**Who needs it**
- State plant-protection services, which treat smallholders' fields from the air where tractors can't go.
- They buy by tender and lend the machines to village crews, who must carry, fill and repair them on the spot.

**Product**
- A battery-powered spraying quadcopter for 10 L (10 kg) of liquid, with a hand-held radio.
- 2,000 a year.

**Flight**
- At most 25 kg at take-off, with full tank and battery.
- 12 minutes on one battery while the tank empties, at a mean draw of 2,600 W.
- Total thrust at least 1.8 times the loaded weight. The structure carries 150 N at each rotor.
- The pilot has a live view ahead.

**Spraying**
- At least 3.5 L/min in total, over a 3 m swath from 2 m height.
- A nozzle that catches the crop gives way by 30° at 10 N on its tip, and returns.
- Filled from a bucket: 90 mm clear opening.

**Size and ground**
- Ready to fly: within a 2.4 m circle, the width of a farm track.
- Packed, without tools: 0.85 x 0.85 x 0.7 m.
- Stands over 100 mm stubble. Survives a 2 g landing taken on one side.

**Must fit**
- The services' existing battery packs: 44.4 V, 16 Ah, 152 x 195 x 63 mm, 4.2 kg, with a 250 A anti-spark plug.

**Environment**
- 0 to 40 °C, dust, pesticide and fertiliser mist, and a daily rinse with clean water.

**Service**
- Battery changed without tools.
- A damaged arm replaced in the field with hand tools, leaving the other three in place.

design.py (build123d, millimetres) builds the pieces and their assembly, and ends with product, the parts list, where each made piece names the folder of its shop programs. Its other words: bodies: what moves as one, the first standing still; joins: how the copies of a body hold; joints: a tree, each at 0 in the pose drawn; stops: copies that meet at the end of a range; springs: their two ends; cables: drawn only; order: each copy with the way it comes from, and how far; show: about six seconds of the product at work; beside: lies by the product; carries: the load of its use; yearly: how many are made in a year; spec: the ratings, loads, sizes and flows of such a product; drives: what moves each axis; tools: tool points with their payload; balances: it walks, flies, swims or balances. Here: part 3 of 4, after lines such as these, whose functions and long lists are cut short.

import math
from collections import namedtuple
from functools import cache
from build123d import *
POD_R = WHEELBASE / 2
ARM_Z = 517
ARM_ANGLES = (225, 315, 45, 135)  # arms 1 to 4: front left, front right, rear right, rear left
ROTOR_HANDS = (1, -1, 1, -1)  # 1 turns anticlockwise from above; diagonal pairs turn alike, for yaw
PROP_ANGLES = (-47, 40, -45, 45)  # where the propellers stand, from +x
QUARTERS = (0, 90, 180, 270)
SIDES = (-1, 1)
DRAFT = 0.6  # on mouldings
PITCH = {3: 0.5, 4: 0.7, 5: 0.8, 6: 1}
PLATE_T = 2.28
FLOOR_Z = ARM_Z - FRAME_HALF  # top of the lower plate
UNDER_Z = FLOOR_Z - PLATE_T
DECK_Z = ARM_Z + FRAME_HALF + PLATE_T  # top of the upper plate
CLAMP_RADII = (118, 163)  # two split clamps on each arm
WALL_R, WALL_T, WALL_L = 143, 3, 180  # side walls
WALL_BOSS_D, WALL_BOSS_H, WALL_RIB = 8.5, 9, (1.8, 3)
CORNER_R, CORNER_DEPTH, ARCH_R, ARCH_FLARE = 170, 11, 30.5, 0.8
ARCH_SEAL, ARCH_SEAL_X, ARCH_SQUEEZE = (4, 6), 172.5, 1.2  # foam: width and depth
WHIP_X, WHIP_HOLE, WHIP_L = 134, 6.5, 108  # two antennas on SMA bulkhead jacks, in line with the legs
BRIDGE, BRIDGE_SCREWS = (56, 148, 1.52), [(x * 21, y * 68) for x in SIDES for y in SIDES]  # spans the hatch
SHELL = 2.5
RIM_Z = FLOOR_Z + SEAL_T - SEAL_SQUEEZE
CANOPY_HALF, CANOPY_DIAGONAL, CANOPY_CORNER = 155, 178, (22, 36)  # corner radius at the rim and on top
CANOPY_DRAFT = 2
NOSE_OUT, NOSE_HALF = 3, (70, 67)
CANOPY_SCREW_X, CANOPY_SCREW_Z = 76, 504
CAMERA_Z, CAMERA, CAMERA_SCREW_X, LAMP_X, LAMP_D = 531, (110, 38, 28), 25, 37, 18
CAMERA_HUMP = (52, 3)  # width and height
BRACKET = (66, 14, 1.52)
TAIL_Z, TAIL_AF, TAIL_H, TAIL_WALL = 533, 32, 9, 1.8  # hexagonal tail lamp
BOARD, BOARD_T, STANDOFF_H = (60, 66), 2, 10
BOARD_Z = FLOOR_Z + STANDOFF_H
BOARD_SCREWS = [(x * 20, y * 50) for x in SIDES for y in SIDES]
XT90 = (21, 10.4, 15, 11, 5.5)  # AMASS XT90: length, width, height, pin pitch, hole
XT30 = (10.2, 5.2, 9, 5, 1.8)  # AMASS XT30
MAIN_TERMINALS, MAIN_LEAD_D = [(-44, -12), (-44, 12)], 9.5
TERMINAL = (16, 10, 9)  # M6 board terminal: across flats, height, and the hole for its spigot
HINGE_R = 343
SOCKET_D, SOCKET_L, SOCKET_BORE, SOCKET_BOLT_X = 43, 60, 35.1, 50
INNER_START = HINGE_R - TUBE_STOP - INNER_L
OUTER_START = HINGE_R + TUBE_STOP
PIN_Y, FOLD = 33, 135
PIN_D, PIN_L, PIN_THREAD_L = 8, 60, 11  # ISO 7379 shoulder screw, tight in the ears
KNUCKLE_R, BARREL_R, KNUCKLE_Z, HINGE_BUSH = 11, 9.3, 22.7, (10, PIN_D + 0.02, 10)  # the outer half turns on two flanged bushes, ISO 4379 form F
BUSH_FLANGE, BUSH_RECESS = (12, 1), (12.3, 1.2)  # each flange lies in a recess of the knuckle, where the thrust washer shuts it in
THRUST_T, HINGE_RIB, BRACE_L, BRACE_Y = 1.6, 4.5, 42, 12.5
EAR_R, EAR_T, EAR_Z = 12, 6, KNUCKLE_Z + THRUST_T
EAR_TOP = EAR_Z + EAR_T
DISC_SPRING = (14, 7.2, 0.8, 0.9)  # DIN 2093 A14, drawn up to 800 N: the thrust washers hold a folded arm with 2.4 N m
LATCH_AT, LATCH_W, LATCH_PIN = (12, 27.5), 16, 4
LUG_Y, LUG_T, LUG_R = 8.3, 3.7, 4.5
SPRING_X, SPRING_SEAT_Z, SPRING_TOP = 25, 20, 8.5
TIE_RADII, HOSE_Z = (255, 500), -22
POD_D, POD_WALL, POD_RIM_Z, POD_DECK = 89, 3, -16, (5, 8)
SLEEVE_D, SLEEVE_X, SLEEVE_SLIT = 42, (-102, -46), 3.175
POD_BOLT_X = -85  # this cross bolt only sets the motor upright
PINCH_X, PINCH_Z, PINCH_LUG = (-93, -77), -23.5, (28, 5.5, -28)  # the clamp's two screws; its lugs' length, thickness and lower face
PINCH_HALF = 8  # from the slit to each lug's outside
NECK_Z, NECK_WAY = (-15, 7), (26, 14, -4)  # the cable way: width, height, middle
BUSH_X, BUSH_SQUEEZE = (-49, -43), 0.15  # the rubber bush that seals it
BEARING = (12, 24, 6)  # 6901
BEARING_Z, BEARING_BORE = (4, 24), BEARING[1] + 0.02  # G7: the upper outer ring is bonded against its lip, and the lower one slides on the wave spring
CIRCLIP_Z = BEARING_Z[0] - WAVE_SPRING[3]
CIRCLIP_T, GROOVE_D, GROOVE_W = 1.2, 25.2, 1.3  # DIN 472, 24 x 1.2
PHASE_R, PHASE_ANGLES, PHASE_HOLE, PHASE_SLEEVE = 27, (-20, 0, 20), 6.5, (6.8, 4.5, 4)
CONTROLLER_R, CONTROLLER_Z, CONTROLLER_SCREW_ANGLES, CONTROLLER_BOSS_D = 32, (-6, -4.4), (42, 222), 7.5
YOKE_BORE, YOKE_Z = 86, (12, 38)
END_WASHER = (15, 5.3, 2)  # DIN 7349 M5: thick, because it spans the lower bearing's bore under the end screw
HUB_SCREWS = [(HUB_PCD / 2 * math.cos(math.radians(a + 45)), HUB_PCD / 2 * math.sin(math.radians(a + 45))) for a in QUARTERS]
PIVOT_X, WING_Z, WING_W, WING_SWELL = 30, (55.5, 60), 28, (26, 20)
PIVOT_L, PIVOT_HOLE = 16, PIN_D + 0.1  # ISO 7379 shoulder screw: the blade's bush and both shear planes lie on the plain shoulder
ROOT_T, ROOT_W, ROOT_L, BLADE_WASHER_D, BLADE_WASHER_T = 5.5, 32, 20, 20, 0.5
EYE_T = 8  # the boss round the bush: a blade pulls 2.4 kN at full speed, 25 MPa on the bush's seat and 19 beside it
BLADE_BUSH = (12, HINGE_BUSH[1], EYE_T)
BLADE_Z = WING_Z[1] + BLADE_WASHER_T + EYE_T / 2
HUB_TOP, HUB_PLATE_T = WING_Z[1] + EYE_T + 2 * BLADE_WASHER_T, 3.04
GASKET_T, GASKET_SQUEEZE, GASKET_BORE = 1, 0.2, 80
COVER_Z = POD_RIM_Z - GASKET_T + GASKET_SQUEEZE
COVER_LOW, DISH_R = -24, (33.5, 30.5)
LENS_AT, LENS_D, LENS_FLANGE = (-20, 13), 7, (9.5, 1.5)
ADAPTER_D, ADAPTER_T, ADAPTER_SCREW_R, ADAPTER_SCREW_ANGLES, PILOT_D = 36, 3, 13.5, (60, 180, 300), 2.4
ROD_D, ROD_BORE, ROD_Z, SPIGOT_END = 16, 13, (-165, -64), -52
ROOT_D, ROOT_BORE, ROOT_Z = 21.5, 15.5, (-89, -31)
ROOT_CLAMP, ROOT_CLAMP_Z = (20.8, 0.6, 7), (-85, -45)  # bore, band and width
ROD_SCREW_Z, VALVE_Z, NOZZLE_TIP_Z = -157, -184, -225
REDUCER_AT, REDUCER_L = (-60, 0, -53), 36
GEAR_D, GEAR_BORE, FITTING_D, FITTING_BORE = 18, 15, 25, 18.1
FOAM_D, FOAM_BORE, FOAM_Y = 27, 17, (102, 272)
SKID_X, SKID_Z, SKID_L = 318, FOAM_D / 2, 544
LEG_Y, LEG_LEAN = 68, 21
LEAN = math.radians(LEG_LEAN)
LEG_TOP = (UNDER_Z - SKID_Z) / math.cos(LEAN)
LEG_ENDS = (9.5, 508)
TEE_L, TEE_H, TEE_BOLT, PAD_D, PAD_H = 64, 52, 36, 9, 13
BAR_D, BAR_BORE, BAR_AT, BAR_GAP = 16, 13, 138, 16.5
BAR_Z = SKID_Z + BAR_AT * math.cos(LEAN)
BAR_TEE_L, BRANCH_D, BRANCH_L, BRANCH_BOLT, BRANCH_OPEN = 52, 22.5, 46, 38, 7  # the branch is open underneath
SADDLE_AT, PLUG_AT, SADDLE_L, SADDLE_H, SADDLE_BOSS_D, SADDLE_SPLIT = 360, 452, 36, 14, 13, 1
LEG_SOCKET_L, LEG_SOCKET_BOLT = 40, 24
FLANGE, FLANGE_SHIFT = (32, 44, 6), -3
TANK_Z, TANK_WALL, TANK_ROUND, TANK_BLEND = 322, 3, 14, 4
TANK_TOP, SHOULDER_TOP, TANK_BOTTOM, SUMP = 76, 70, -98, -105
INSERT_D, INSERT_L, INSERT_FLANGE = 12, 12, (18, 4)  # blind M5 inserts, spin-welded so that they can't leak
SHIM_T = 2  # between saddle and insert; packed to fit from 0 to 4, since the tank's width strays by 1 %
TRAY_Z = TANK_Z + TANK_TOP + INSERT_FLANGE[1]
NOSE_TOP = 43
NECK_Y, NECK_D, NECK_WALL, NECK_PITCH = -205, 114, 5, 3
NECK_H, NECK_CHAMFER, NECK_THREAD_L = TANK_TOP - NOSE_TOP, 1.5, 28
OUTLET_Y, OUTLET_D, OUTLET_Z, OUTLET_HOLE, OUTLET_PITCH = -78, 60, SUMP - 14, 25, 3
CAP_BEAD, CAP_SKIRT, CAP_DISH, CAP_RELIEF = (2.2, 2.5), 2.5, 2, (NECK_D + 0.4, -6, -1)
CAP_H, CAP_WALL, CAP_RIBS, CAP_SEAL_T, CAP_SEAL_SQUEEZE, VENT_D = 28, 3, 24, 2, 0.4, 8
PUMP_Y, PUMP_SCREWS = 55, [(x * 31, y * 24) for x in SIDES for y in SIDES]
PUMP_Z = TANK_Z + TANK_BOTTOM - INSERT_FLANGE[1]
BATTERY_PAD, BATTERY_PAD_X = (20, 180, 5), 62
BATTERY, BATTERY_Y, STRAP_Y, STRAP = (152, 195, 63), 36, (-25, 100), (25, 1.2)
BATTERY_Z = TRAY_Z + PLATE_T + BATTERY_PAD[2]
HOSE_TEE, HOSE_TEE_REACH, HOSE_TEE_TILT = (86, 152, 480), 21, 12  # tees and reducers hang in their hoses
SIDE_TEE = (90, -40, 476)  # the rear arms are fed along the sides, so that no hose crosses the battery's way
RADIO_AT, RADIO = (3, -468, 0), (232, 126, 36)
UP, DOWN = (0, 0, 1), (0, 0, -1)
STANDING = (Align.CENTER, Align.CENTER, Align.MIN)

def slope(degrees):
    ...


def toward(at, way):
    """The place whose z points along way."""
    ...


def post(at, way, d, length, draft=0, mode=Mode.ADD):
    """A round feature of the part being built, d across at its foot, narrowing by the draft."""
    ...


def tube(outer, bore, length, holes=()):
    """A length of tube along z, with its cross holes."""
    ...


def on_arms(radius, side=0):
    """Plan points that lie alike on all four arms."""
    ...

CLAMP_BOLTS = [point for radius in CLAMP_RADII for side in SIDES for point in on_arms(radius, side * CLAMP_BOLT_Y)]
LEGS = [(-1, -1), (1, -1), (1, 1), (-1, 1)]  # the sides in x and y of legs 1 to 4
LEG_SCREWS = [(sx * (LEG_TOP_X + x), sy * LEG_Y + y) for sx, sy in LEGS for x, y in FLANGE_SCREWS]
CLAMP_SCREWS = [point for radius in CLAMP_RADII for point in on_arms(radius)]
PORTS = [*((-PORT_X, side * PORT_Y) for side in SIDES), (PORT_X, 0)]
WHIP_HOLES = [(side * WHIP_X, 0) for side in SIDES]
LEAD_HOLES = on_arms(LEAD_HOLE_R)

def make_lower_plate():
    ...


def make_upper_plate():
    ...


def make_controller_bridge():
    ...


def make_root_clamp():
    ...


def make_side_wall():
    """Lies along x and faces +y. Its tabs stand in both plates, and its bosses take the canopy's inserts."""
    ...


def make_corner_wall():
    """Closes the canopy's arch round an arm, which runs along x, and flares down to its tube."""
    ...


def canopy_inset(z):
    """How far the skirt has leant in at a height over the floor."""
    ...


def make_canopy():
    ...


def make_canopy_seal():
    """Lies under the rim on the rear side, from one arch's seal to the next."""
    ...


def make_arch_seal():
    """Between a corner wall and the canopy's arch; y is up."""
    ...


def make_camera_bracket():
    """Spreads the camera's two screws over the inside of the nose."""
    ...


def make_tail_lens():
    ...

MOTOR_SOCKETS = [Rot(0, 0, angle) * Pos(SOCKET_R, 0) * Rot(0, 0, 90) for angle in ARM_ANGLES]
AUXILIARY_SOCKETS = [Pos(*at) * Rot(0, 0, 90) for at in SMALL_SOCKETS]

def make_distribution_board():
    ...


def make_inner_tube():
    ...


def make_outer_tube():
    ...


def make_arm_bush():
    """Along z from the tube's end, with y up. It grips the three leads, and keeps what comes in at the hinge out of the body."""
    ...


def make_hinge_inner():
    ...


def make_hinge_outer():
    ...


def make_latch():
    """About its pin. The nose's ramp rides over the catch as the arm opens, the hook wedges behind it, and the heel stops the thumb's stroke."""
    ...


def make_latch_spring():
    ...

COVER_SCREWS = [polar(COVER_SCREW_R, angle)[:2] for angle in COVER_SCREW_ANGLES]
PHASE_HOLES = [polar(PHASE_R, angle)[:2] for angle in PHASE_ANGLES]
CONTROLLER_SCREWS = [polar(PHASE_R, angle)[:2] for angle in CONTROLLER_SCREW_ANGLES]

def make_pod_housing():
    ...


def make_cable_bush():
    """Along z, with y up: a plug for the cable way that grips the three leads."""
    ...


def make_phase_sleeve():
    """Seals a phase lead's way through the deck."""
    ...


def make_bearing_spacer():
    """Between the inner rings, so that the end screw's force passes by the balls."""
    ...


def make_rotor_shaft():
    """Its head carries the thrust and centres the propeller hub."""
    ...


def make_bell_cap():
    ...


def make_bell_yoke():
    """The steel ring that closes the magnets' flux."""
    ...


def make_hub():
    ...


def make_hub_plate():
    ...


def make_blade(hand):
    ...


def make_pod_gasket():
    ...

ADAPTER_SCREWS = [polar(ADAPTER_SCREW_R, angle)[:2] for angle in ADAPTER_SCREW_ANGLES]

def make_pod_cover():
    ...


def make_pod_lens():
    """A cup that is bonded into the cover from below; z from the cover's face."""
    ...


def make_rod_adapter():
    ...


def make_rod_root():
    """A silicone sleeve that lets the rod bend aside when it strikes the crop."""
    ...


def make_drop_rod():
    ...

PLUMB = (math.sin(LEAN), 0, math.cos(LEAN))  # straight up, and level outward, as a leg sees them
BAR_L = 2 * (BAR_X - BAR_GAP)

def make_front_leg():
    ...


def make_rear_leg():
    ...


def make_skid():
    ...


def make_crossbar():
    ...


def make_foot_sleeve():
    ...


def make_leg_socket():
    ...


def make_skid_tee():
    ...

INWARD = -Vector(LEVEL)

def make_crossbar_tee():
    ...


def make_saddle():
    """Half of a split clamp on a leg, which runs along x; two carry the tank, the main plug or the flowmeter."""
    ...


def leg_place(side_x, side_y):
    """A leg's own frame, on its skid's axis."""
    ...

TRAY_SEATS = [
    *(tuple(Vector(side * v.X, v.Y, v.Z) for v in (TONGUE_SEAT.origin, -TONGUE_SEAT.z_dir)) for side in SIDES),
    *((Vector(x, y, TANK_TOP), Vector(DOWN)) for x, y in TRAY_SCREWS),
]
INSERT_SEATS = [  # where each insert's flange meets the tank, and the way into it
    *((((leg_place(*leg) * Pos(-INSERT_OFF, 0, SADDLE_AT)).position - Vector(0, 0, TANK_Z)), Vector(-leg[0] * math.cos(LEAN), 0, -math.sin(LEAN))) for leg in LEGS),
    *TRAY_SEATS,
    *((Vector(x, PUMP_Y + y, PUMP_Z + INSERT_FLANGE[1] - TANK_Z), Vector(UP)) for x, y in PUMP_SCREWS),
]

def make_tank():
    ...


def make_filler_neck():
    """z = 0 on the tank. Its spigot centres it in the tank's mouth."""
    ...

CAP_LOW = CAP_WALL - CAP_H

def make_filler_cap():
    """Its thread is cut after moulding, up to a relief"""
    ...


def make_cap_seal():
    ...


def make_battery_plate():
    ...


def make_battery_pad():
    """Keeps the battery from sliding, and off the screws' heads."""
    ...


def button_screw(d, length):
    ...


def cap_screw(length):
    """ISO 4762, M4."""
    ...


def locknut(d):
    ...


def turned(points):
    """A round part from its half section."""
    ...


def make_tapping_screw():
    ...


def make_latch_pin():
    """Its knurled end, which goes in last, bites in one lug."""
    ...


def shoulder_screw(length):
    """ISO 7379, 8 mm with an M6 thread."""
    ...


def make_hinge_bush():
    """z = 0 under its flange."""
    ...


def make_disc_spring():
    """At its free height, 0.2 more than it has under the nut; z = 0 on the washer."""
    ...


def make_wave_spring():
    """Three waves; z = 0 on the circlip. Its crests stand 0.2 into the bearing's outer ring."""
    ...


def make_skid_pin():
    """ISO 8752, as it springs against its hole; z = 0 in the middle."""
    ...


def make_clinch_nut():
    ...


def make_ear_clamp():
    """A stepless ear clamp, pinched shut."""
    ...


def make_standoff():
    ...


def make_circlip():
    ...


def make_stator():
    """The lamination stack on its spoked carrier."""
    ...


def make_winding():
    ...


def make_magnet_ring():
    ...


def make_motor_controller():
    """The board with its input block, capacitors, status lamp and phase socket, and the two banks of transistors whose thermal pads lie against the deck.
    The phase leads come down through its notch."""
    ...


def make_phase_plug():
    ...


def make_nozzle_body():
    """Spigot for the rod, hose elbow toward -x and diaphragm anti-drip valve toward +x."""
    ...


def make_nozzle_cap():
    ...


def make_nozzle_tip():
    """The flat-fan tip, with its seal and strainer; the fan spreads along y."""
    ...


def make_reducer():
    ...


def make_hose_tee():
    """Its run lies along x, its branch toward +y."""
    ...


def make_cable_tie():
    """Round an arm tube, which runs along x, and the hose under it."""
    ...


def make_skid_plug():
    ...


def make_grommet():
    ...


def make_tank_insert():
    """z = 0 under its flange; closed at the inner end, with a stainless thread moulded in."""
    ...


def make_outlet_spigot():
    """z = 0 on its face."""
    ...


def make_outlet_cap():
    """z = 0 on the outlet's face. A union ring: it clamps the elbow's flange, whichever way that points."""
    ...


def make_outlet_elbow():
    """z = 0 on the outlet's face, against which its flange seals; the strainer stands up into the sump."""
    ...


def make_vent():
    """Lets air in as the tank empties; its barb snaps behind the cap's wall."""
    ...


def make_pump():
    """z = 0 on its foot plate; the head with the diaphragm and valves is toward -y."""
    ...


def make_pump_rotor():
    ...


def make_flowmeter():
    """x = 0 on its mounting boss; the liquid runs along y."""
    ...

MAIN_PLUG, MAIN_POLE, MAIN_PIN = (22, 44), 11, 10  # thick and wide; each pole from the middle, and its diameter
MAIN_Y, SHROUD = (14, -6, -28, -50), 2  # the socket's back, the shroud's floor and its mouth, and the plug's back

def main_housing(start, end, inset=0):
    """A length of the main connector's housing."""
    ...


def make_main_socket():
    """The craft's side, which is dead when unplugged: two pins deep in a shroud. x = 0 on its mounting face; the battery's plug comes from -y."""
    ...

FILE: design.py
def make_battery_plug():
    """The live side: each pole is a sleeve contact, which begins 5 mm down a hole of its own in the insulating nose."""
    _, floor, mouth, back = MAIN_Y
    with BuildPart() as part:
        add(main_housing(mouth, back))
        add(main_housing(floor - 0.5, mouth, SHROUD + 0.15))
        for side in SIDES:
            post((-MAIN_PLUG[0] / 2, floor, side * MAIN_POLE), (0, -1, 0), MAIN_PIN, floor - mouth - 2, mode=Mode.SUBTRACT)
            post((-MAIN_PLUG[0] / 2, floor, side * MAIN_POLE), (0, -1, 0), MAIN_PIN + 0.6, 5.5, mode=Mode.SUBTRACT)
    return part.part


def make_main_terminal():
    """Soldered through the board; a spanner on its flats takes the screw's torque."""
    flats, high, hole = TERMINAL
    with BuildPart() as part:
        with BuildSketch():
            RegularPolygon(flats / 2, 6, major_radius=False)
        extrude(amount=high)
        post((0, 0, 0), DOWN, hole - 0.2, BOARD_T + 1.5)
        post((0, 0, high), DOWN, 6, high - 1, mode=Mode.SUBTRACT)
    return part.part


LUG_PALM, LUG_BARREL = 2, (8.5, 10, 26)  # the palm's thickness; the barrel's diameter, and its ends from the screw


def make_cable_lug():
    """z = 0 under its palm; the lead leaves toward -x. It passes through a grommet."""
    d, start, end = LUG_BARREL
    with BuildPart() as part:
        with BuildSketch():
            Circle(6)
            Polygon((0, 5.5), (-start - 2, 2), (-start - 2, -2), (0, -5.5), align=None)
            Circle(6.4 / 2, mode=Mode.SUBTRACT)
        extrude(amount=LUG_PALM)
        post((-start, 0, d / 2 - 0.5), (-1, 0, 0), d, end - start)
        post((-end, 0, d / 2 - 0.5), (1, 0, 0), 5.5, end - start - 3, mode=Mode.SUBTRACT)
    return part.part


def board_socket(kind):
    length, width, high, pitch, hole = kind
    with BuildPart() as part:
        with BuildSketch():
            RectangleRounded(length, width, width / 4)
        extrude(amount=high)
        for side in SIDES:
            post((side * pitch / 2, 0, 0), DOWN, hole - 0.2, BOARD_T + 1.5)
            post((side * pitch / 2, 0, high), DOWN, 0.45 * pitch, high - 3, mode=Mode.SUBTRACT)
    return part.part


def board_plug(kind):
    """An angled plug; its lead leaves toward -y."""
    length, width, high, pitch, _ = kind
    with BuildPart() as part:
        with BuildSketch(Plane.XY.offset(high)):
            with Locations((0, -2)):
                RectangleRounded(length, width + 4, width / 4)
        extrude(amount=high - 1)
        for side in SIDES:
            post((side * pitch / 2, 0, high), DOWN, 0.45 * pitch + 0.04, high - 4)
    return part.part


FLIGHT_CONTROLLER, POWER_MODULE, RECEIVER, GNSS = (48, 72, 16), (34, 53, 15), (38, 51, 13), (63, 15)
MODULE_X, GNSS_AT = 84, (0, -109)  # the compass lies midway between the front arms, where their leads' fields cancel sideways
SIGNAL_PLUG, SIGNAL_DEPTH, SIGNAL_PITCH = (6, 10, 4), 4, 7.5


def module(size, sockets):
    """A cased module on its adhesive pad, with a row of keyed sockets at each end."""
    with BuildPart() as part:
        Box(*size, align=STANDING)
        fillet(part.edges().filter_by(Axis.Z), 3)
        chamfer(part.edges().group_by(Axis.Z)[-1], 1)
        with Locations((0, 0, size[2] / 2)), GridLocations(SIGNAL_PITCH, size[1], sockets, 2):
            Box(SIGNAL_PLUG[0], 2 * SIGNAL_DEPTH, SIGNAL_PLUG[2], mode=Mode.SUBTRACT)
    return part.part


def make_signal_plug():
    """y = 0 on the module's face; its lead leaves toward +y."""
    wide, long, high = SIGNAL_PLUG
    with BuildPart() as part:
        with Locations((0, long / 2 - SIGNAL_DEPTH, 0)):
            Box(wide + 0.04, long, high + 0.04)
    return part.part


SMA, JACK_T = (6.35, 25.4 / 36), 2  # 1/4-36 UNS; the bulkhead jack's flange and its nut


def make_antenna_jack():
    """z = 0 under the floor; its flange lies on top."""
    with BuildPart() as part:
        with BuildSketch(Plane.XY.offset(PLATE_T)):
            RegularPolygon(8 / 2, 6, major_radius=False)
        extrude(amount=JACK_T)
        post((0, 0, -9), UP, SMA[0], 9 + PLATE_T)
        post((0, 0, PLATE_T + JACK_T), UP, 4, 6)
    return part.part


def make_jack_nut():
    with BuildPart() as part:
        with BuildSketch():
            RegularPolygon(8 / 2, 6, major_radius=False)
            Circle(SMA[0] / 2, mode=Mode.SUBTRACT)
        extrude(amount=-JACK_T)
    return part.part


def make_whip():
    """z = 0 under the floor. Its knuckle is set to the legs' lean, toward +x."""
    knuckle = (0, 0, -20)
    with BuildPart() as part:
        post(knuckle, UP, 9.5, 16)
        with Locations(knuckle):
            Cylinder(5.5, 10, rotation=(90, 0, 0))
        post(knuckle, (math.sin(LEAN), 0, -math.cos(LEAN)), 9, WHIP_L - 16, 0.8)
        post((0, 0, -9), UP, SMA[0], 5, mode=Mode.SUBTRACT)
    return part.part


def make_satellite_unit():
    with BuildPart() as part:
        Cylinder(GNSS[0] / 2, GNSS[1], align=STANDING)
        fillet(part.edges().sort_by(Axis.Z)[-1], 6)
    return part.part


def make_camera():
    """z = 0 on its back."""
    wide, high, deep = CAMERA
    with BuildPart() as part:
        with BuildSketch():
            RectangleRounded(wide, high, 15)
        extrude(amount=deep)
        fillet(part.edges().group_by(Axis.Z)[-1], 4)
        with BuildSketch():
            with Locations((0, high / 2 + CAMERA_HUMP[1] - 8)):
                RectangleRounded(CAMERA_HUMP[0], 16, 7)
        extrude(amount=deep - 4.5)
        for side in SIDES:
            post((side * LAMP_X, -1, deep), DOWN, LAMP_D, 3, mode=Mode.SUBTRACT)
            post((side * CAMERA_SCREW_X, 0, 0), UP, 3, 8, mode=Mode.SUBTRACT)
        post((0, -1, deep), DOWN, 20, 3, 25, Mode.SUBTRACT)
    return part.part


def make_lamp():
    return turned([(0, 0), (LAMP_D / 2, 0), (LAMP_D / 2, 2.4), (LAMP_D / 3, 3), (0, 3.2)])


def make_camera_lens():
    return turned([(0, 0), (6, 0), (6, 2), (4, 2.8), (0, 3.2)])


def make_status_lamp():
    with BuildPart() as part:
        Box(16, 14, 1.6, align=STANDING)
        with Locations((0, 2, 1.6)):
            Box(5, 5, 1.6, align=STANDING)
    return part.part


def make_battery():
    with BuildPart() as part:
        Box(*BATTERY, align=STANDING)
        fillet(part.edges().filter_by(lambda edge: edge.center().Z > 1), 7)
    return part.part


def make_strap():
    """Round the battery and its plate; z = 0 under the plate. Its buckle lies on the left flank, open to the hand."""
    wide, thick = STRAP
    half, top = BATTERY[0] / 2, BATTERY_Z - TRAY_Z + BATTERY[2]
    with BuildPart() as part:
        with BuildSketch(Plane.XZ):
            for grow, mode in ((thick, Mode.ADD), (0, Mode.SUBTRACT)):
                with BuildSketch(mode=mode):
                    with Locations((0, top / 2)):
                        Rectangle(2 * (half + grow), top + 2 * grow)
                    fillet(vertices().group_by(Axis.Y)[-1], 7 + grow)
        extrude(amount=wide / 2, both=True)
        with Locations((-half - thick - 1.5, 0, top / 2)):
            Box(3, wide + 4, 14)
    return part.part


ANTENNA_FOOT, ANTENNA_TIP, HOLDER_FOOT, HOLDER_AT, HOLDER_LEAN = (48, 57, 28), (118, 79, 154), (30, 24, RADIO[2]), (0, 76, 99), 20
PHONE, CRADLE_T = (147, 71, 8), 3
CRADLE_W = PHONE[0] + CRADLE_T + 1  # between the middles of its cheeks, which leave the phone 0.5 on each side
CRADLE = Plane(origin=HOLDER_AT, x_dir=(1, 0, 0), z_dir=(0, -math.cos(math.radians(HOLDER_LEAN)), math.sin(math.radians(HOLDER_LEAN))))
ANTENNAS = [(Vector(side * ANTENNA_FOOT[0], *ANTENNA_FOOT[1:]), Vector(side * ANTENNA_TIP[0], *ANTENNA_TIP[1:])) for side in SIDES]


def make_radio():
    """A flat case with a grip at each end, two sticks, trim keys and shoulder switches."""
    wide, deep, high = (RADIO[0] / 2, RADIO[1] / 2, RADIO[2])
    half = [(0, 9 - deep), (40, 7 - deep), (84, -4 - deep), (108, 4 - deep), (wide, -20), (wide + 1, 22), (106, deep - 7), (84, deep), (48, deep + 1), (24, deep - 16), (0, deep - 19)]
    with BuildPart() as part:
        sections = []
        for z, size in ((0, 0.9), (5, 0.97), (high / 2, 1), (high - 5, 0.975), (high, 0.92)):
            ring = [(x * (1 + (size - 1) * deep / wide), y * size) for x, y in half]
            with BuildSketch(Plane.XY.offset(z), mode=Mode.PRIVATE) as section:
                with BuildLine():
                    Spline(*ring, *((-x, y) for x, y in ring[-2:0:-1]), periodic=True)
                make_face()
            sections.append(section.sketch)
        loft(sections)
        for side in SIDES:
            post((side * 86, 18, high), DOWN, 38, 5, 30, Mode.SUBTRACT)
            post((side * 86, 18, high - 5), UP, 16, 7, 35)
            post((side * 86, 18, high), UP, 4, 10)
            post((side * 86, 18, high + 9), UP, 9, 9, -4)
            for x, y in ((-10, 0), (10, 0), (0, 10), (0, -10), (-28, 2)):
                post((side * (90 + x), y - 28, high - 1), UP, 7, 3, 10)
            post((side * 66, 46, high - 1), UP, 8, 4)
            post((side * 66, 46, high + 3), UP, 3, 10)
        post((0, -32, high - 1), UP, 12, 2, 10)
        for foot, tip in ANTENNAS:
            post(foot, tip - foot, 10, 16, mode=Mode.SUBTRACT)
    return part.part


def make_radio_antenna():
    length = (Vector(ANTENNA_TIP) - Vector(ANTENNA_FOOT)).length
    return turned([(0, 0), (5, 0), (5, 16), (4, 18), (4.5, 30), (3.5, length / 2), (1.8, length - 1), (1, length), (0, length)])


def make_phone():
    """Lies on its long edge, at y = 0; z = 0 on its back."""
    with BuildPart() as part:
        Box(*PHONE, align=(Align.CENTER, Align.MIN, Align.MIN))
        fillet(part.edges().filter_by(Axis.Z), 8)
    return part.part


def make_phone_holder():
    x, y, z = HOLDER_FOOT
    with BuildPart() as part:
        with BuildSketch(CRADLE):
            Rectangle(CRADLE_W, 60, align=(Align.CENTER, Align.MIN))
            with Locations((2, 60)):
                RectangleRounded(46, 40, 3)
        extrude(amount=-4)
        with BuildSketch(CRADLE):
            with GridLocations(CRADLE_W, 0, 2, 1):
                Rectangle(CRADLE_T, 66, align=(Align.CENTER, Align.MIN))
            Rectangle(CRADLE_W, CRADLE_T)
        extrude(amount=8, both=True)
        for side in SIDES:
            foot, head = Vector(side * x, y, z + 4), Vector(side * x, *HOLDER_AT[1:])
            post((side * x, y, z), UP, 9, 8)
            post(foot, head - foot, 3, (head - foot).length)
    return part.part


# ================================================================ places
ALONG_X = Rot(0, 90, 0)
ARMS = [Pos(0, 0, ARM_Z) * Rot(0, 0, angle) for angle in ARM_ANGLES]
HINGES = [arm * Pos(HINGE_R, 0, 0) for arm in ARMS]
LATCHES = [hinge * Pos(LATCH_AT[0], 0, LATCH_AT[1]) for hinge in HINGES]
PODS = [arm * Pos(POD_R, 0, 0) for arm in ARMS]
ROTORS = [Pos(pod.position) * Rot(0, 0, angle) for pod, angle in zip(PODS, PROP_ANGLES)]
PIVOTS = [rotor * Rot(0, 0, turn) * Pos(PIVOT_X, 0, 0) for rotor in ROTORS for turn in (0, 180)]
LEG_PLACES = [leg_place(*leg) for leg in LEGS]
SIDE_PLACES = [Rot(0, 0, angle) for angle in QUARTERS]
SADDLES = [*(leg * Pos(0, 0, SADDLE_AT) for leg in LEG_PLACES), *(leg * Pos(0, 0, PLUG_AT) for leg in LEG_PLACES[2:])]
FLOWMETER, MAIN_SOCKET = (saddle * Pos(-SADDLE_H, 0, 0) for saddle in SADDLES[4:])
BAR_TEES = [leg * Pos(0, 0, BAR_AT) for leg in LEG_PLACES[:2]]
FEET = [toward((sx * SKID_X, sy * FOAM_Y[0], SKID_Z), (0, sy, 0)) for sx, sy in LEGS]
TANK = Pos(0, 0, TANK_Z)
PUMP = Pos(0, PUMP_Y, PUMP_Z)
OUTLET = TANK * Pos(0, OUTLET_Y, OUTLET_Z)
CAP = TANK * Pos(0, NECK_Y, TANK_TOP + CAP_SEAL_T - CAP_SEAL_SQUEEZE)
BOARD_TOP = Pos(0, 0, BOARD_Z + BOARD_T)
NOSE = Pos(0, canopy_inset(CAMERA_Z) - CANOPY_HALF - NOSE_OUT, CAMERA_Z) * Rot(90 - CANOPY_DRAFT, 0, 0)
TAIL = Pos(0, CANOPY_HALF - canopy_inset(TAIL_Z), TAIL_Z) * Rot(0, 0, 180) * Rot(90 - CANOPY_DRAFT, 0, 0)
REDUCERS = [pod * toward(REDUCER_AT, (1, 0, -1)) for pod in PODS]
HOSE_TEES = [
    Pos(HOSE_TEE[0], -HOSE_TEE[1], HOSE_TEE[2]) * Rot(0, -HOSE_TEE_TILT, 0),
    Pos(-HOSE_TEE[0], -HOSE_TEE[1], HOSE_TEE[2]) * Rot(0, HOSE_TEE_TILT, 0),
    Pos(*SIDE_TEE) * Rot(0, 0, 90) * Rot(-120, 0, 0),
]
WHIPS = [Pos(x, y, UNDER_Z) * Rot(0, 0, 90 - 90 * side) for (x, y), side in zip(WHIP_HOLES, SIDES)]
TERMINALS = [BOARD_TOP * Pos(x, y, TERMINAL[1]) for x, y in MAIN_TERMINALS]
MODULES = {  # place, size, and sockets at each end
    "Flight controller": (Pos(0, 0, DECK_Z + BRIDGE[2]), FLIGHT_CONTROLLER, 5),
    "Power module": (Pos(MODULE_X, 0, DECK_Z), POWER_MODULE, 3),
    "Receiver": (Pos(-MODULE_X, 0, DECK_Z), RECEIVER, 3),
}
SIGNAL_SOCKETS = {  # what plugs in where: the module, its front or rear end, and the socket from the middle
    **{f"motor {k}": ("Flight controller", sy, 2 * sx) for k, (sx, sy) in enumerate(LEGS, 1)},
    "satellite": ("Flight controller", -1, -1), "flowmeter": ("Flight controller", -1, 0), "pump": ("Flight controller", -1, 1),
    "receiver": ("Flight controller", 1, -1), "tail lamp": ("Flight controller", 1, 0), "5 V in": ("Flight controller", 1, 1),
    "5 V out": ("Power module", 1, -1), "12 V out": ("Power module", 1, 0), "44 V in": ("Power module", 1, 1),
    "channels": ("Receiver", 1, 1), "12 V in": ("Receiver", 1, -1), "camera": ("Receiver", -1, -1),
}


def module_on_deck(name):
    place, size, sockets = MODULES[name]
    return place * module(size, sockets)

def signal_place(name, end, n):
    place, size, _ = MODULES[name]
    return place * Pos(n * SIGNAL_PITCH, end * size[1] / 2, size[2] / 2) * Rot(0, 0, 90 - 90 * end)


SIGNAL_PLUGS = {use: signal_place(*socket) for use, socket in SIGNAL_SOCKETS.items()}
RADIO_PLACE = Pos(*RADIO_AT)


def bolted(place, way, grip):
    """The places of a cross bolt's head and of its nut."""
    return place * toward(Vector(way) * grip / 2, way), place * toward(Vector(way) * -grip / 2, -Vector(way))


SOCKET_GRIP = SOCKET_D - 2 * (SOCKET_BOLT_X - 3.5) * slope(DRAFT)
ARM_BOLTS = [  # three on each arm: inner socket, outer socket and the pod's sleeve
    pair for hinge, pod in zip(HINGES, PODS) for pair in (
        *(bolted(hinge * Pos(side * SOCKET_BOLT_X, 0, 0), (0, 1, 0), SOCKET_GRIP) for side in SIDES),
        bolted(pod * Pos(POD_BOLT_X, 0, 0), (0, 1, 0), SLEEVE_D),
    )
]
GEAR_BOLTS = [  # leg sockets 1 to 4, skid tees 5 to 8, crossbar tees 9 and 10
    *(bolted(leg * Pos(0, 0, LEG_TOP - LEG_SOCKET_BOLT), (0, -sx * sy, 0), FITTING_D + 1 - 2 * (LEG_SOCKET_BOLT + FLANGE[2] - 3.5) * slope(1)) for leg, (sx, sy) in zip(LEG_PLACES, LEGS)),
    *(bolted(leg * Pos(0, 0, TEE_BOLT), (0, sx * sy, 0), 2 * PAD_H) for leg, (sx, sy) in zip(LEG_PLACES, LEGS)),
    *(bolted(tee, (0, -sx, 0), 2 * PAD_H) for tee, sx in zip(BAR_TEES, SIDES)),
]
BAR_BOLTS = [bolted(tee * Pos(INWARD * BRANCH_BOLT + Vector(PLUMB) * (PAD_H - BAR_D / 2) / 2), PLUMB, PAD_H + BAR_D / 2) for tee in BAR_TEES]
CANOPY_SCREWS = [side * Pos(x * CANOPY_SCREW_X, 0, CANOPY_SCREW_Z) for side in SIDE_PLACES for x in SIDES]
FLIPPED = Rot(180, 0, 0)

if __name__ == "__main__":
    clamp, wall, corner, seal = make_root_clamp(), make_side_wall(), make_corner_wall(), make_canopy_seal()
    inner_tube, outer_tube, hinge_inner, hinge_outer = make_inner_tube(), make_outer_tube(), make_hinge_inner(), make_hinge_outer()
    latch, latch_spring, latch_pin, tie = make_latch(), make_latch_spring(), make_latch_pin(), make_cable_tie()
    housing, cover, gasket, lens, controller = make_pod_housing(), make_pod_cover(), make_pod_gasket(), make_pod_lens(), make_motor_controller()
    stator, winding, magnets, yoke, bell, shaft = make_stator(), make_winding(), make_magnet_ring(), make_bell_yoke(), make_bell_cap(), make_rotor_shaft()
    outer_ring, inner_ring, spacer, circlip = tube(BEARING[1], 16.4, BEARING[2]), tube(15.8, BEARING[0], BEARING[2]), make_bearing_spacer(), make_circlip()
    hub, hub_plate, blades = make_hub(), make_hub_plate(), {hand: make_blade(hand) for hand in SIDES}
    adapter, root, rod, reducer, bush = make_rod_adapter(), make_rod_root(), make_drop_rod(), make_reducer(), make_cable_bush()
    nozzle, nozzle_cap, nozzle_tip = make_nozzle_body(), make_nozzle_cap(), make_nozzle_tip()
    leg_socket, front_leg, rear_leg, skid, saddle = make_leg_socket(), make_front_leg(), make_rear_leg(), make_skid(), make_saddle()
    skid_tee, bar_tee, foot, skid_plug = make_skid_tee(), make_crossbar_tee(), make_foot_sleeve(), make_skid_plug()
    insert, strap, hose_tee, grommet, standoff, lamp, antenna = make_tank_insert(), make_strap(), make_hose_tee(), make_grommet(), make_standoff(), make_lamp(), make_radio_antenna()
    xt90, xt90_plug, xt30, xt30_plug = board_socket(XT90), board_plug(XT90), board_socket(XT30), board_plug(XT30)
    washer_m6, thrust_washer, blade_washer, end_washer = tube(12, 6.4, THRUST_T), tube(16, 8.4, THRUST_T), tube(BLADE_WASHER_D, PIN_D + 0.2, BLADE_WASHER_T), tube(*END_WASHER)
    skid_pin, clinch_nut, ear_clamp, arch_seal, phase_sleeve = make_skid_pin(), make_clinch_nut(), make_ear_clamp(), make_arch_seal(), make_phase_sleeve()
    wall_insert, pad = turned([(1.5, 0), (1.5, -5), (2, -5), (2, 0)]), make_battery_pad()
    hinge_bush, hinge_washer, disc_spring, arm_bush, blade_bush = make_hinge_bush(), tube(18, 6.4, THRUST_T), make_disc_spring(), make_arm_bush(), tube(*BLADE_BUSH)
    wave_spring, phase_plug, shim, terminal, lug = make_wave_spring(), make_phase_plug(), tube(INSERT_FLANGE[0], 5.3, SHIM_T), make_main_terminal(), make_cable_lug()
    signal_plug, jack, jack_nut, whip = make_signal_plug(), make_antenna_jack(), make_jack_nut(), make_whip()
    assembly = Compound(children=[
        Pos(0, 0, UNDER_Z) * make_lower_plate(),  # Lower plate-1
        Pos(0, 0, DECK_Z - PLATE_T) * make_upper_plate(),  # Upper plate-1
        *[Pos(x, y, DECK_Z - PLATE_T) * FLIPPED * clinch_nut for x, y in BRIDGE_SCREWS],  # Clinch nut
        Pos(0, 0, DECK_Z) * make_controller_bridge(),  # Controller bridge-1
        *[Pos(x, y, DECK_Z + BRIDGE[2]) * button_screw(3, 6) for x, y in BRIDGE_SCREWS],  # Bridge screw
        *[arm * Pos(radius, 0, 0) * Rot(turn, 0, 0) * clamp for turn in (180, 0) for arm in ARMS for radius in CLAMP_RADII],  # Root clamp
        *[Pos(x, y, UNDER_Z) * FLIPPED * button_screw(4, 8) for x, y in on_arms(CLAMP_RADII[0])],  # Clocking screw
        *[place * button_screw(4, 6) for place in (*(Pos(x, y, UNDER_Z) * FLIPPED for x, y in on_arms(CLAMP_RADII[1])), *(Pos(x, y, DECK_Z) for x, y in CLAMP_SCREWS))],  # Clamp screw
        *[Pos(x, y, DECK_Z) * cap_screw(55) for x, y in CLAMP_BOLTS],  # Clamp bolt
        *[Pos(x, y, UNDER_Z) * FLIPPED * locknut(4) for x, y in CLAMP_BOLTS],  # Clamp nut
        *[side * Pos(0, WALL_R, ARM_Z) * wall for side in SIDE_PLACES],  # Side wall
        *[screw * toward((0, WALL_R + WALL_BOSS_H, 0), (0, 1, 0)) * wall_insert for screw in CANOPY_SCREWS],  # Wall insert
        *[arm * Pos(CORNER_R, 0, 0) * corner for arm in ARMS],  # Corner wall
        *[arm * Location(Plane.YZ.offset(ARCH_SEAL_X)) * arch_seal for arm in ARMS],  # Arch seal
        *[side * Pos(0, 0, FLOOR_Z) * seal for side in SIDE_PLACES],  # Canopy seal
        *[Pos(x, y, z) * grommet for holes, z in ((PORTS, UNDER_Z), (LEAD_HOLES, DECK_Z - PLATE_T)) for x, y in holes],  # Grommet
        *[place * jack for place in WHIPS],  # Antenna jack
        *[place * jack_nut for place in WHIPS],  # Jack nut
        *[place * whip for place in WHIPS],  # Whip antenna
        Pos(0, 0, RIM_Z) * make_canopy(),  # Canopy-1
        *[screw * toward((0, CANOPY_HALF - canopy_inset(CANOPY_SCREW_Z - 2), 0), (0, 1, 0)) * button_screw(3, 8) for screw in CANOPY_SCREWS],  # Canopy screw
        NOSE * make_camera(),  # Camera-1
        *[NOSE * Pos(side * LAMP_X, -1, CAMERA[2] - 3) * lamp for side in SIDES],  # Lamp
        NOSE * Pos(0, -1, CAMERA[2] - 3) * make_camera_lens(),  # Camera lens-1
        NOSE * Pos(0, 0, -SHELL - BRACKET[2]) * make_camera_bracket(),  # Camera bracket-1
        *[NOSE * Pos(side * CAMERA_SCREW_X, 0, -SHELL - BRACKET[2]) * FLIPPED * button_screw(3, 10) for side in SIDES],  # Camera screw
        TAIL * make_tail_lens(),  # Tail lens-1
        TAIL * make_status_lamp(),  # Status lamp-1
        Pos(0, 0, BOARD_Z) * make_distribution_board(),  # Distribution board-1
        *[Pos(x, y, FLOOR_Z) * standoff for x, y in BOARD_SCREWS],  # Standoff
        *[Pos(x, y, UNDER_Z) * FLIPPED * button_screw(3, 6) for x, y in BOARD_SCREWS],  # Standoff screw
        *[BOARD_TOP * Pos(x, y) * button_screw(3, 6) for x, y in BOARD_SCREWS],  # Board screw
        *[BOARD_TOP * place * xt90 for place in MOTOR_SOCKETS],  # Motor socket
        *[BOARD_TOP * place * xt90_plug for place in MOTOR_SOCKETS],  # Motor plug
        *[BOARD_TOP * place * xt30 for place in AUXILIARY_SOCKETS],  # Auxiliary socket
        *[BOARD_TOP * place * xt30_plug for place in AUXILIARY_SOCKETS],  # Auxiliary plug
        *[BOARD_TOP * Pos(x, y) * terminal for x, y in MAIN_TERMINALS],  # Main terminal
        *[place * lug for place in TERMINALS],  # Cable lug
        *[place * Pos(0, 0, LUG_PALM) * button_screw(6, 10) for place in TERMINALS],  # Terminal screw
        module_on_deck("Flight controller"),  # Flight controller-1
        module_on_deck("Power module"),  # Power module-1
        module_on_deck("Receiver"),  # Receiver-1
        *[place * signal_plug for place in SIGNAL_PLUGS.values()],  # Signal plug
        Pos(*GNSS_AT, DECK_Z) * make_satellite_unit(),  # Satellite unit-1
        *[arm * Pos(INNER_START, 0, 0) * ALONG_X * inner_tube for arm in ARMS],  # Inner tube
        *[arm * Location(Plane.YZ.offset(INNER_START)) * arm_bush for arm in ARMS],  # Arm bush
        *[arm * Pos(OUTER_START, 0, 0) * ALONG_X * outer_tube for arm in ARMS],  # Outer tube
        *[hinge * hinge_inner for hinge in HINGES],  # Hinge inner
        *[hinge * hinge_outer for hinge in HINGES],  # Hinge outer
        *[head * cap_screw(50) for head, _ in ARM_BOLTS],  # Arm bolt
        *[nut * locknut(4) for _, nut in ARM_BOLTS],  # Arm nut
        *[hinge * toward((0, PIN_Y, side * (KNUCKLE_Z - BUSH_RECESS[1])), (0, 0, side)) * hinge_bush for hinge in HINGES for side in SIDES],  # Hinge bush
        *[hinge * Pos(0, PIN_Y, EAR_TOP) * shoulder_screw(PIN_L) for hinge in HINGES],  # Hinge bolt
        *[hinge * Pos(0, PIN_Y, -EAR_TOP) * FLIPPED * hinge_washer for hinge in HINGES],  # Hinge washer
        *[hinge * Pos(0, PIN_Y, -EAR_TOP - THRUST_T) * FLIPPED * disc_spring for hinge in HINGES],  # Disc spring
        *[hinge * Pos(0, PIN_Y, -EAR_TOP - THRUST_T - DISC_SPRING[3]) * FLIPPED * locknut(6) for hinge in HINGES],  # Hinge nut
        *[hinge * Pos(0, PIN_Y, z) * thrust_washer for hinge in HINGES for z in (-EAR_Z, KNUCKLE_Z)],  # Thrust washer
        *[place * latch for place in LATCHES],  # Latch
        *[place * toward((0, LUG_Y + LUG_T, 0), (0, -1, 0)) * latch_pin for place in LATCHES],  # Latch pin
        *[hinge * Pos(SPRING_X, 0, SPRING_SEAT_Z) * latch_spring for hinge in HINGES],  # Latch spring
        *[arm * Pos(radius, 0, 0) * tie for arm in ARMS for radius in TIE_RADII],  # Cable tie
        *[pod * housing for pod in PODS],  # Pod housing
        *[pod * toward((x, PINCH_HALF + 0.1, PINCH_Z), (0, 1, 0)) * cap_screw(16) for pod in PODS for x in PINCH_X],  # Pinch screw
        *[pod * Location(Plane.YZ.offset(BUSH_X[0])) * Pos(0, NECK_WAY[2]) * bush for pod in PODS],  # Cable bush
        *[pod * Pos(0, 0, z) * outer_ring for pod in PODS for z in BEARING_Z],  # Bearing outer ring
        *[rotor * Pos(0, 0, z) * inner_ring for rotor in ROTORS for z in BEARING_Z],  # Bearing inner ring
        *[rotor * Pos(0, 0, BEARING_Z[0] + BEARING[2]) * spacer for rotor in ROTORS],  # Bearing spacer
        *[pod * Pos(0, 0, CIRCLIP_Z) * wave_spring for pod in PODS],  # Wave spring
        *[pod * Pos(0, 0, CIRCLIP_Z - CIRCLIP_T) * circlip for pod in PODS],  # Circlip
        *[pod * stator for pod in PODS],  # Stator
        *[pod * winding for pod in PODS],  # Winding
        *[pod * Pos(x, y, (sum(POD_DECK) - PHASE_SLEEVE[2]) / 2) * phase_sleeve for pod in PODS for x, y in PHASE_HOLES],  # Phase sleeve
        *[pod * controller for pod in PODS],  # Motor controller
        *[pod * phase_plug for pod in PODS],  # Phase plug
        *[pod * Pos(x, y, CONTROLLER_Z[0]) * FLIPPED * button_screw(3, 6) for pod in PODS for x, y in CONTROLLER_SCREWS],  # Controller screw
        *[pod * Pos(0, 0, COVER_Z - GASKET_SQUEEZE / 2) * gasket for pod in PODS],  # Pod gasket
        *[pod * cover for pod in PODS],  # Pod cover
        *[pod * Pos(*LENS_AT, COVER_LOW) * lens for pod in PODS],  # Pod lens
        *[pod * Pos(x, y, COVER_Z - SHELL) * FLIPPED * button_screw(3, 8) for pod in PODS for x, y in COVER_SCREWS],  # Cover screw
        *[rotor * bell for rotor in ROTORS],  # Bell cap
        *[rotor * Pos(0, 0, YOKE_Z[0]) * yoke for rotor in ROTORS],  # Bell yoke
        *[rotor * magnets for rotor in ROTORS],  # Magnet ring
        *[rotor * shaft for rotor in ROTORS],  # Rotor shaft
        *[rotor * Pos(0, 0, BEARING_Z[0]) * FLIPPED * end_washer for rotor in ROTORS],  # End washer
        *[rotor * Pos(0, 0, BEARING_Z[0] - END_WASHER[2]) * FLIPPED * button_screw(5, 10) for rotor in ROTORS],  # End screw
        *[rotor * hub for rotor in ROTORS],  # Hub
        *[rotor * Pos(0, 0, HUB_TOP) * hub_plate for rotor in ROTORS],  # Hub plate
        *[rotor * Pos(x, y, HUB_TOP + HUB_PLATE_T) * button_screw(4, 35) for rotor in ROTORS for x, y in HUB_SCREWS],  # Hub screw
        *[pivot * Pos(0, 0, BLADE_Z) * blades[1] for k, pivot in enumerate(PIVOTS) if ROTOR_HANDS[k // 2] > 0],  # Blade CCW
        *[pivot * Pos(0, 0, BLADE_Z) * blades[-1] for k, pivot in enumerate(PIVOTS) if ROTOR_HANDS[k // 2] < 0],  # Blade CW
        *[pivot * Pos(0, 0, z) * blade_washer for pivot in PIVOTS for z in (WING_Z[1], HUB_TOP - BLADE_WASHER_T)],  # Blade washer
        *[pivot * Pos(0, 0, BLADE_Z - EYE_T / 2) * blade_bush for pivot in PIVOTS],  # Blade bush
        *[pivot * Pos(0, 0, HUB_TOP + HUB_PLATE_T) * shoulder_screw(PIVOT_L) for pivot in PIVOTS],  # Blade bolt
        *[pivot * Pos(0, 0, WING_Z[0]) * FLIPPED * washer_m6 for pivot in PIVOTS],  # Pivot washer
        *[pivot * Pos(0, 0, WING_Z[0] - THRUST_T) * FLIPPED * locknut(6) for pivot in PIVOTS],  # Blade nut
        *[pod * adapter for pod in PODS],  # Rod adapter
        *[pod * Pos(x, y, COVER_LOW - ADAPTER_T) * FLIPPED * make_tapping_screw() for pod in PODS for x, y in ADAPTER_SCREWS],  # Adapter screw
        *[pod * Pos(0, 0, ROOT_Z[0]) * root for pod in PODS],  # Rod root
        *[pod * Pos(0, 0, z) * ear_clamp for pod in PODS for z in ROOT_CLAMP_Z],  # Ear clamp
        *[pod * Pos(0, 0, ROD_Z[0]) * rod for pod in PODS],  # Drop rod
        *[pod * nozzle for pod in PODS],  # Nozzle body
        *[pod * nozzle_cap for pod in PODS],  # Nozzle cap
        *[Pos(pod.position) * Rot(0, 0, 90) * nozzle_tip for pod in PODS],  # Nozzle tip
        *[pod * toward((0, -ROD_D / 2, ROD_SCREW_Z), (0, -1, 0)) * make_tapping_screw() for pod in PODS],  # Nozzle screw
        *[place * reducer for place in REDUCERS],  # Hose reducer
        *[leg * Pos(0, 0, LEG_TOP) * leg_socket for leg in LEG_PLACES],  # Leg socket
        *[Pos(x, y, FLOOR_Z) * button_screw(4, 8) for x, y in LEG_SCREWS],  # Leg screw
        *[leg * Pos(0, 0, LEG_ENDS[0]) * front_leg for leg in LEG_PLACES[:2]],  # Front leg
        *[leg * Pos(0, 0, LEG_ENDS[0]) * rear_leg for leg in LEG_PLACES[2:]],  # Rear leg
        *[leg * skid_tee for leg in LEG_PLACES],  # Skid tee
        *[leg_place(side, 0) * Rot(90, 0, 0) * Pos(0, 0, -SKID_L / 2) * skid for side in SIDES],  # Skid
        *[leg * ALONG_X * skid_pin for leg in LEG_PLACES],  # Skid pin
        *[place * foot for place in FEET],  # Foot sleeve
        *[place * Pos(0, 0, FOAM_Y[1] - FOAM_Y[0] - 12) * skid_plug for place in FEET],  # Skid plug
        *[place * bar_tee for place in BAR_TEES],  # Crossbar tee
        Pos(-BAR_L / 2, -LEG_Y, BAR_Z) * ALONG_X * make_crossbar(),  # Crossbar-1
        *[head * button_screw(4, 30) for head, _ in BAR_BOLTS],  # Bar bolt
        *[nut * locknut(4) for _, nut in BAR_BOLTS],  # Bar nut
        *[head * button_screw(4, 35) for head, _ in GEAR_BOLTS],  # Gear bolt
        *[nut * locknut(4) for _, nut in GEAR_BOLTS],  # Gear nut
        *[place * Rot(0, side * 90, 0) * saddle for place in SADDLES for side in SIDES],  # Saddle
        *[place * toward((SADDLE_H, 0, 0), (1, 0, 0)) * button_screw(5, 40) for place in SADDLES],  # Saddle bolt
        *[place * toward((-SADDLE_H, 0, 0), (-1, 0, 0)) * shim for place in SADDLES[:4]],  # Tank shim
        TANK * make_tank(),  # Tank-1
        *[TANK * toward(at, -way) * insert for at, way in INSERT_SEATS],  # Tank insert
        TANK * Pos(0, NECK_Y, NOSE_TOP) * make_filler_neck(),  # Filler neck-1
        CAP * make_filler_cap(),  # Filler cap-1
        CAP * Pos(0, 0, -CAP_SEAL_T) * make_cap_seal(),  # Cap seal-1
        CAP * Pos(0, 0, CAP_DISH) * make_vent(),  # Vent-1
        OUTLET * make_outlet_spigot(),  # Outlet spigot-1
        OUTLET * make_outlet_cap(),  # Outlet cap-1
        OUTLET * make_outlet_elbow(),  # Outlet elbow-1
        PUMP * make_pump(),  # Pump-1
        PUMP * make_pump_rotor(),  # Pump rotor-1
        *[PUMP * Pos(x, y, -3) * FLIPPED * button_screw(5, 12) for x, y in PUMP_SCREWS],  # Pump screw
        FLOWMETER * make_flowmeter(),  # Flowmeter-1
        *[place * hose_tee for place in HOSE_TEES],  # Hose tee
        Pos(0, 0, TRAY_Z) * make_battery_plate(),  # Battery plate-1
        *[TANK * toward(at - way * (INSERT_FLANGE[1] + PLATE_T), -way) * button_screw(5, 12) for at, way in TRAY_SEATS],  # Plate screw
        *[Pos(side * BATTERY_PAD_X, BATTERY_Y, TRAY_Z + PLATE_T) * pad for side in SIDES],  # Battery pad
        Pos(0, BATTERY_Y, BATTERY_Z) * make_battery(),  # Battery-1
        *[Pos(0, y, TRAY_Z) * strap for y in STRAP_Y],  # Battery strap
        MAIN_SOCKET * make_main_socket(),  # Main socket-1
        MAIN_SOCKET * make_battery_plug(),  # Battery plug-1
        RADIO_PLACE * make_radio(),  # Radio-1
        *[RADIO_PLACE * toward(root, tip - root) * antenna for root, tip in ANTENNAS],  # Radio antenna
        RADIO_PLACE * make_phone_holder(),  # Phone holder-1
        RADIO_PLACE * Location(CRADLE) * Pos(0, CRADLE_T / 2, 0) * make_phone(),  # Phone-1
    ])


# ================================================================ the product
FOUR = (1, 2, 3, 4)
ALLOY, DIE_ALLOY, NYLON = "aluminium 6061-T6", "aluminium A380", "PA6-GF30"
BLACK, DARK_METAL, ANODISED = "#1d1e20 plastic", "#1d1e20 paint", "#1d1e20 anodised"
STATOR_UNIT, NOZZLE_UNIT = "wound stator 8120, 36 slots, 100 rpm/V, 44.4 V, 80 A", "flat-fan nozzle 110-025, 1 L/min at 3 bar, with strainer and diaphragm anti-drip valve"
PUMP_UNIT, CAMERA_UNIT = "diaphragm pump with brushless motor and driver, 36 to 61 V, 150 W, 5 L/min, 3.5 bar, IP67", "FPV camera with two LED lamps, 12 V 6 W"
NOZZLE_THREAD = [(0, 0, NOZZLE_TIP_Z + z) for z in (12, 23)]  # the cap screws on and clamps the tip, which is set with its fan across the flight
RADIO_UNIT, OUTLET_UNIT = "12-channel 2.4 GHz radio with phone holder and 6.1-inch phone, IP68, with the video link's app", "tank outlet M60x3: union ring and swivel elbow with seal, strainer and 12 mm push-fit port"


def made(material, finish, **more):
    return {"material": material, "finish": finish, **more}


def bought(name, finish=None, grams=None, material=None, **more):
    given = {"finish": finish, "grams": grams, "material": material}
    return {"bought": name, **{key: value for key, value in given.items() if value}, **more}


def stainless(name):
    return bought(name, "stainless steel")


def thread(d, start, end, pitch=None, male=False):
    return {"male": male, "d": d, "pitch": pitch or PITCH[d], "from": start, "to": end}


def shoulder_bolt(length):
    return bought(f"shoulder screw ISO 7379 8 x {length}, M6, A2-70", "stainless steel", material="stainless steel 304", threads=[thread(6, (0, 0, -length), (0, 0, -length - PIN_THREAD_L), male=True)])


pieces = {
    "Lower plate": made("aluminium 7075-T6", ANODISED),
    "Upper plate": made("aluminium 7075-T6", ANODISED),
    "Root clamp": made(DIE_ALLOY, "aluminium"),
    "Side wall": made(NYLON, BLACK),
    "Corner wall": made(NYLON, BLACK),
    "Canopy": made("ASA", "#e6e6e3 plastic"),
    "Canopy seal": made("rubber EPDM", "black rubber"),
    "Camera bracket": made("aluminium 5052-H32", "aluminium"),
    "Tail lens": made("PC", "clear"),
    "Distribution board": made("FR4", "black plastic"),
    "Inner tube": made(ALLOY, ANODISED),
    "Outer tube": made(ALLOY, ANODISED),
    "Hinge inner": made(NYLON, BLACK),
    "Hinge outer": made(NYLON, BLACK),
    "Latch": made(NYLON, BLACK),
    "Latch spring": made("stainless steel 304", "stainless steel"),
    "Pod housing": made(DIE_ALLOY, DARK_METAL),
    "Bearing spacer": made(ALLOY, "aluminium"),
    "Pod gasket": made("rubber EPDM", "black rubber"),
    "Pod cover": made(NYLON, BLACK),
    "Pod lens": made("PC", "clear"),
    "Bell cap": made(DIE_ALLOY, DARK_METAL),
    "Bell yoke": made("mild steel S235", DARK_METAL),
    "Rotor shaft": made("stainless steel 420", "stainless steel"),
    "Hub": made(DIE_ALLOY, DARK_METAL),
    "Hub plate": made(ALLOY, ANODISED),
    "Blade CCW": made(NYLON, "#2c2e31 plastic"),
    "Blade CW": made(NYLON, "#2c2e31 plastic"),
    "Rod adapter": made(NYLON, BLACK),
    "Rod root": made("silicone", "black rubber"),
    "Drop rod": made(ALLOY, ANODISED),
    "Leg socket": made(DIE_ALLOY, DARK_METAL),
    "Front leg": made(ALLOY, ANODISED),
    "Rear leg": made(ALLOY, ANODISED),
    "Skid": made(ALLOY, ANODISED),
    "Crossbar": made(ALLOY, ANODISED),
    "Skid tee": made(NYLON, BLACK),
    "Crossbar tee": made(NYLON, BLACK),
    "Saddle": made(NYLON, BLACK),
    "Foot sleeve": made("foam", "black rubber"),
    "Tank": made("HDPE", "#dfe0d8 plastic"),
    "Filler neck": made("HDPE", "#dfe0d8 plastic", threads=[thread(NECK_D, (0, 0, NECK_H), (0, 0, NECK_H - NECK_THREAD_L), NECK_PITCH, True)]),
    "Filler cap": made("PP", "#e6e6e0 plastic", threads=[thread(NECK_D, (0, 0, CAP_LOW), (0, 0, CAP_RELIEF[1]), NECK_PITCH)]),
    "Cap seal": made("rubber EPDM", "black rubber"),
    "Battery plate": made("aluminium 5052-H32", ANODISED),
    "Cable bush": made("rubber EPDM", "black rubber"),
    "Battery pad": made("foam", "black rubber"),
    "Arch seal": made("foam", "black rubber"),
    "Phase sleeve": made("silicone", "black rubber"),
    "Controller bridge": made("aluminium 5052-H32", ANODISED),
    "Arm bush": made("rubber EPDM", "black rubber"),
}
for name, piece in pieces.items():
    piece["folder"] = name.lower().replace(" ", "_")
pieces |= {
    "Stator": bought(STATOR_UNIT, "steel", 300, "electrical steel M270-35A"),
    "Winding": bought(STATOR_UNIT, "copper", 130, "copper"),
    "Magnet ring": bought("frameless outrunner rotor 8120, 42 NdFeB magnets", "nickel", 70),
    "Motor controller": bought("potted FOC motor controller with flying leads, phase socket, thermal pads and status lamp, 44.4 V, 80 A, 120 A peak", "#1f5c35 plastic", 75),
    "Phase plug": bought("three-pole motor plug with 4.5 mm contacts, 40 A, 90 A peak", "#e2b21a plastic", 7),
    "Bearing outer ring": bought("BEARING 6901"),
    "Bearing inner ring": bought("BEARING 6901"),
    "Circlip": bought("circlip DIN 472 24x1.2", "stainless steel", material="stainless spring steel 301", flexible=True),
    "Wave spring": bought("bearing preload wave spring 23.7 x 19.5 x 0.3, free height 2.8, 60 N at 1.5", "stainless steel", material="stainless spring steel 301", flexible=True),
    "Disc spring": bought("disc spring DIN 2093 A14, 14 x 7.2 x 0.8", "stainless steel", material="stainless spring steel 301", flexible=True),
    "Nozzle body": bought(NOZZLE_UNIT, BLACK, 26, "acetal (POM)", threads=[thread(18, *NOZZLE_THREAD, 1.5, True)]),
    "Nozzle cap": bought(NOZZLE_UNIT, "#2f9c74 plastic", 4, "acetal (POM)", threads=[thread(18, *reversed(NOZZLE_THREAD), 1.5)]),
    "Nozzle tip": bought(NOZZLE_UNIT, "#2f9c74 plastic", 3, "acetal (POM)"),
    "Hose reducer": bought("push-fit hose reducer 8 to 6 mm", "#23263a plastic", 5, "acetal (POM)"),
    "Hose tee": bought("push-fit hose tee 8 mm", "#23263a plastic", 10, "acetal (POM)"),
    "Cable tie": bought("cable tie 4.8 x 200", BLACK, 1, "PA6", flexible=True),
    "Pump": bought(PUMP_UNIT, BLACK, 270),
    "Pump rotor": bought(PUMP_UNIT, "steel", 68),
    "Flowmeter": bought("turbine flowmeter 0.2 to 6 L/min, 5 V", BLACK, 40, threads=[thread(5, (0, 0, 0), (-14, 0, 0))]),

    "Outlet cap": bought(OUTLET_UNIT, BLACK, 16, "PP", threads=[thread(OUTLET_D, (0, 0, 12), (0, 0, 0), OUTLET_PITCH)]),
    "Outlet elbow": bought(OUTLET_UNIT, BLACK, 14, "PP"),
    "Outlet spigot": bought("spin-weld tank spigot M60x3", "#dfe0d8 plastic", 20, "HDPE", threads=[thread(OUTLET_D, (0, 0, 0), (0, 0, SUMP - OUTLET_Z), OUTLET_PITCH, True)]),
    "Vent": bought("snap-in one-way tank vent valve 8 mm", "#e6e6e0 plastic", 1, "silicone"),
    "Tank insert": bought("blind spin-weld tank insert with a stainless M5 thread", "#dfe0d8 plastic", 5, "HDPE", threads=[thread(5, (0, 0, INSERT_FLANGE[1]), (0, 0, 2 - INSERT_L))]),
    "Skid plug": bought("ribbed tube plug for 18 x 1.5 tube", BLACK, 3, "LDPE"),
    "Grommet": bought("rubber grommet 20 x 16 x 2.3", "black rubber", 2, "rubber EPDM"),
    "Standoff": bought("hexagon standoff M3 x 10, female both ends", "brass", 1.6, "brass C360", threads=[thread(3, (0, 0, 0), (0, 0, STANDOFF_H))]),
    "Battery": bought("lithium polymer pack 12S 44.4 V 16 Ah 25C with protection board and thermistor", "#c9cccb plastic", 4200),
    "Battery strap": bought("hook-and-loop strap 25 x 550 with buckle", "black fabric", 14, "fabric", flexible=True),
    "Main socket": bought("anti-spark battery connector QS12, shrouded pins, 250 A, 500 A peak, in a holder with an M5 thread", BLACK, 58, threads=[thread(5, (0, 0, 0), (-14, 0, 0))]),
    "Battery plug": bought("anti-spark battery connector QS12, recessed sleeve contacts, 250 A, 500 A peak", BLACK, 46),
    "Main terminal": bought("solder-in M6 board terminal, 250 A, 400 A peak", "nickel", material="brass C360", threads=[thread(6, (0, 0, TERMINAL[1]), (0, 0, 1))]),
    "Cable lug": bought("crimp lug DIN 46235, 16 mm2, M6", "nickel", material="copper"),
    "Motor socket": bought("XT90-F board socket, 40 A, 90 A peak", "#e2b21a plastic", 7),
    "Motor plug": bought("XT90-M angled plug, 40 A, 90 A peak", "#e2b21a plastic", 8),
    "Signal plug": bought("keyed crimp plug, 2 to 4 poles, 60 V 3 A", "#e6e6e0 plastic", 0.4),
    "Antenna jack": bought("SMA bulkhead jack with seal, on a coaxial lead", "brass", material="brass C360", threads=[thread(SMA[0], (0, 0, -9), (0, 0, PLATE_T), SMA[1], True)]),
    "Jack nut": bought("SMA panel nut 1/4-36", "brass", material="brass C360", threads=[thread(SMA[0], (0, 0, 0), (0, 0, -JACK_T), SMA[1])]),
    "Whip antenna": bought("2.4 GHz dipole antenna with knuckle and SMA plug, 108 long", BLACK, 8, threads=[thread(SMA[0], (0, 0, -4), (0, 0, -9), SMA[1])]),
    "Auxiliary socket": bought("XT30-F board socket, 15 A", "#e2b21a plastic", 1),
    "Auxiliary plug": bought("XT30-M angled plug, 15 A", "#e2b21a plastic", 1),
    "Flight controller": bought("agricultural flight controller with gyroscopes, accelerometers and barometer, 5 V 5 W", DARK_METAL, 87),
    "Power module": bought("power module 11 to 60 V in, 5 V 3 A and 12 V 1.5 A out, fused", DARK_METAL, 45),
    "Receiver": bought("12-channel 2.4 GHz receiver with video link, two antenna ports and a 12 V camera port, 12 V 3 W", BLACK, 20),
    "Satellite unit": bought("GNSS receiver with compass, 5 V 0.5 W", BLACK, 45),
    "Status lamp": bought("RGB status lamp module, 5 V 0.5 W", "#1f5c35 plastic", 4),
    "Camera": bought(CAMERA_UNIT, BLACK, 85, threads=[thread(3, (side * CAMERA_SCREW_X, 0, 0), (side * CAMERA_SCREW_X, 0, 8)) for side in SIDES]),
    "Lamp": bought(CAMERA_UNIT, "#dcdcb0 plastic", 2),
    "Camera lens": bought(CAMERA_UNIT, "#3a3f46 plastic", 2),
    "Radio": bought(RADIO_UNIT, "#26282b plastic", 480),
    "Radio antenna": bought(RADIO_UNIT, BLACK, 10),
    "Phone holder": bought(RADIO_UNIT, "#5d605c plastic", 60),
    "Phone": bought(RADIO_UNIT, BLACK, 170),
    "Wall insert": bought("INSERT M3x5"),
    "Clinch nut": stainless("CLINCH M3"),
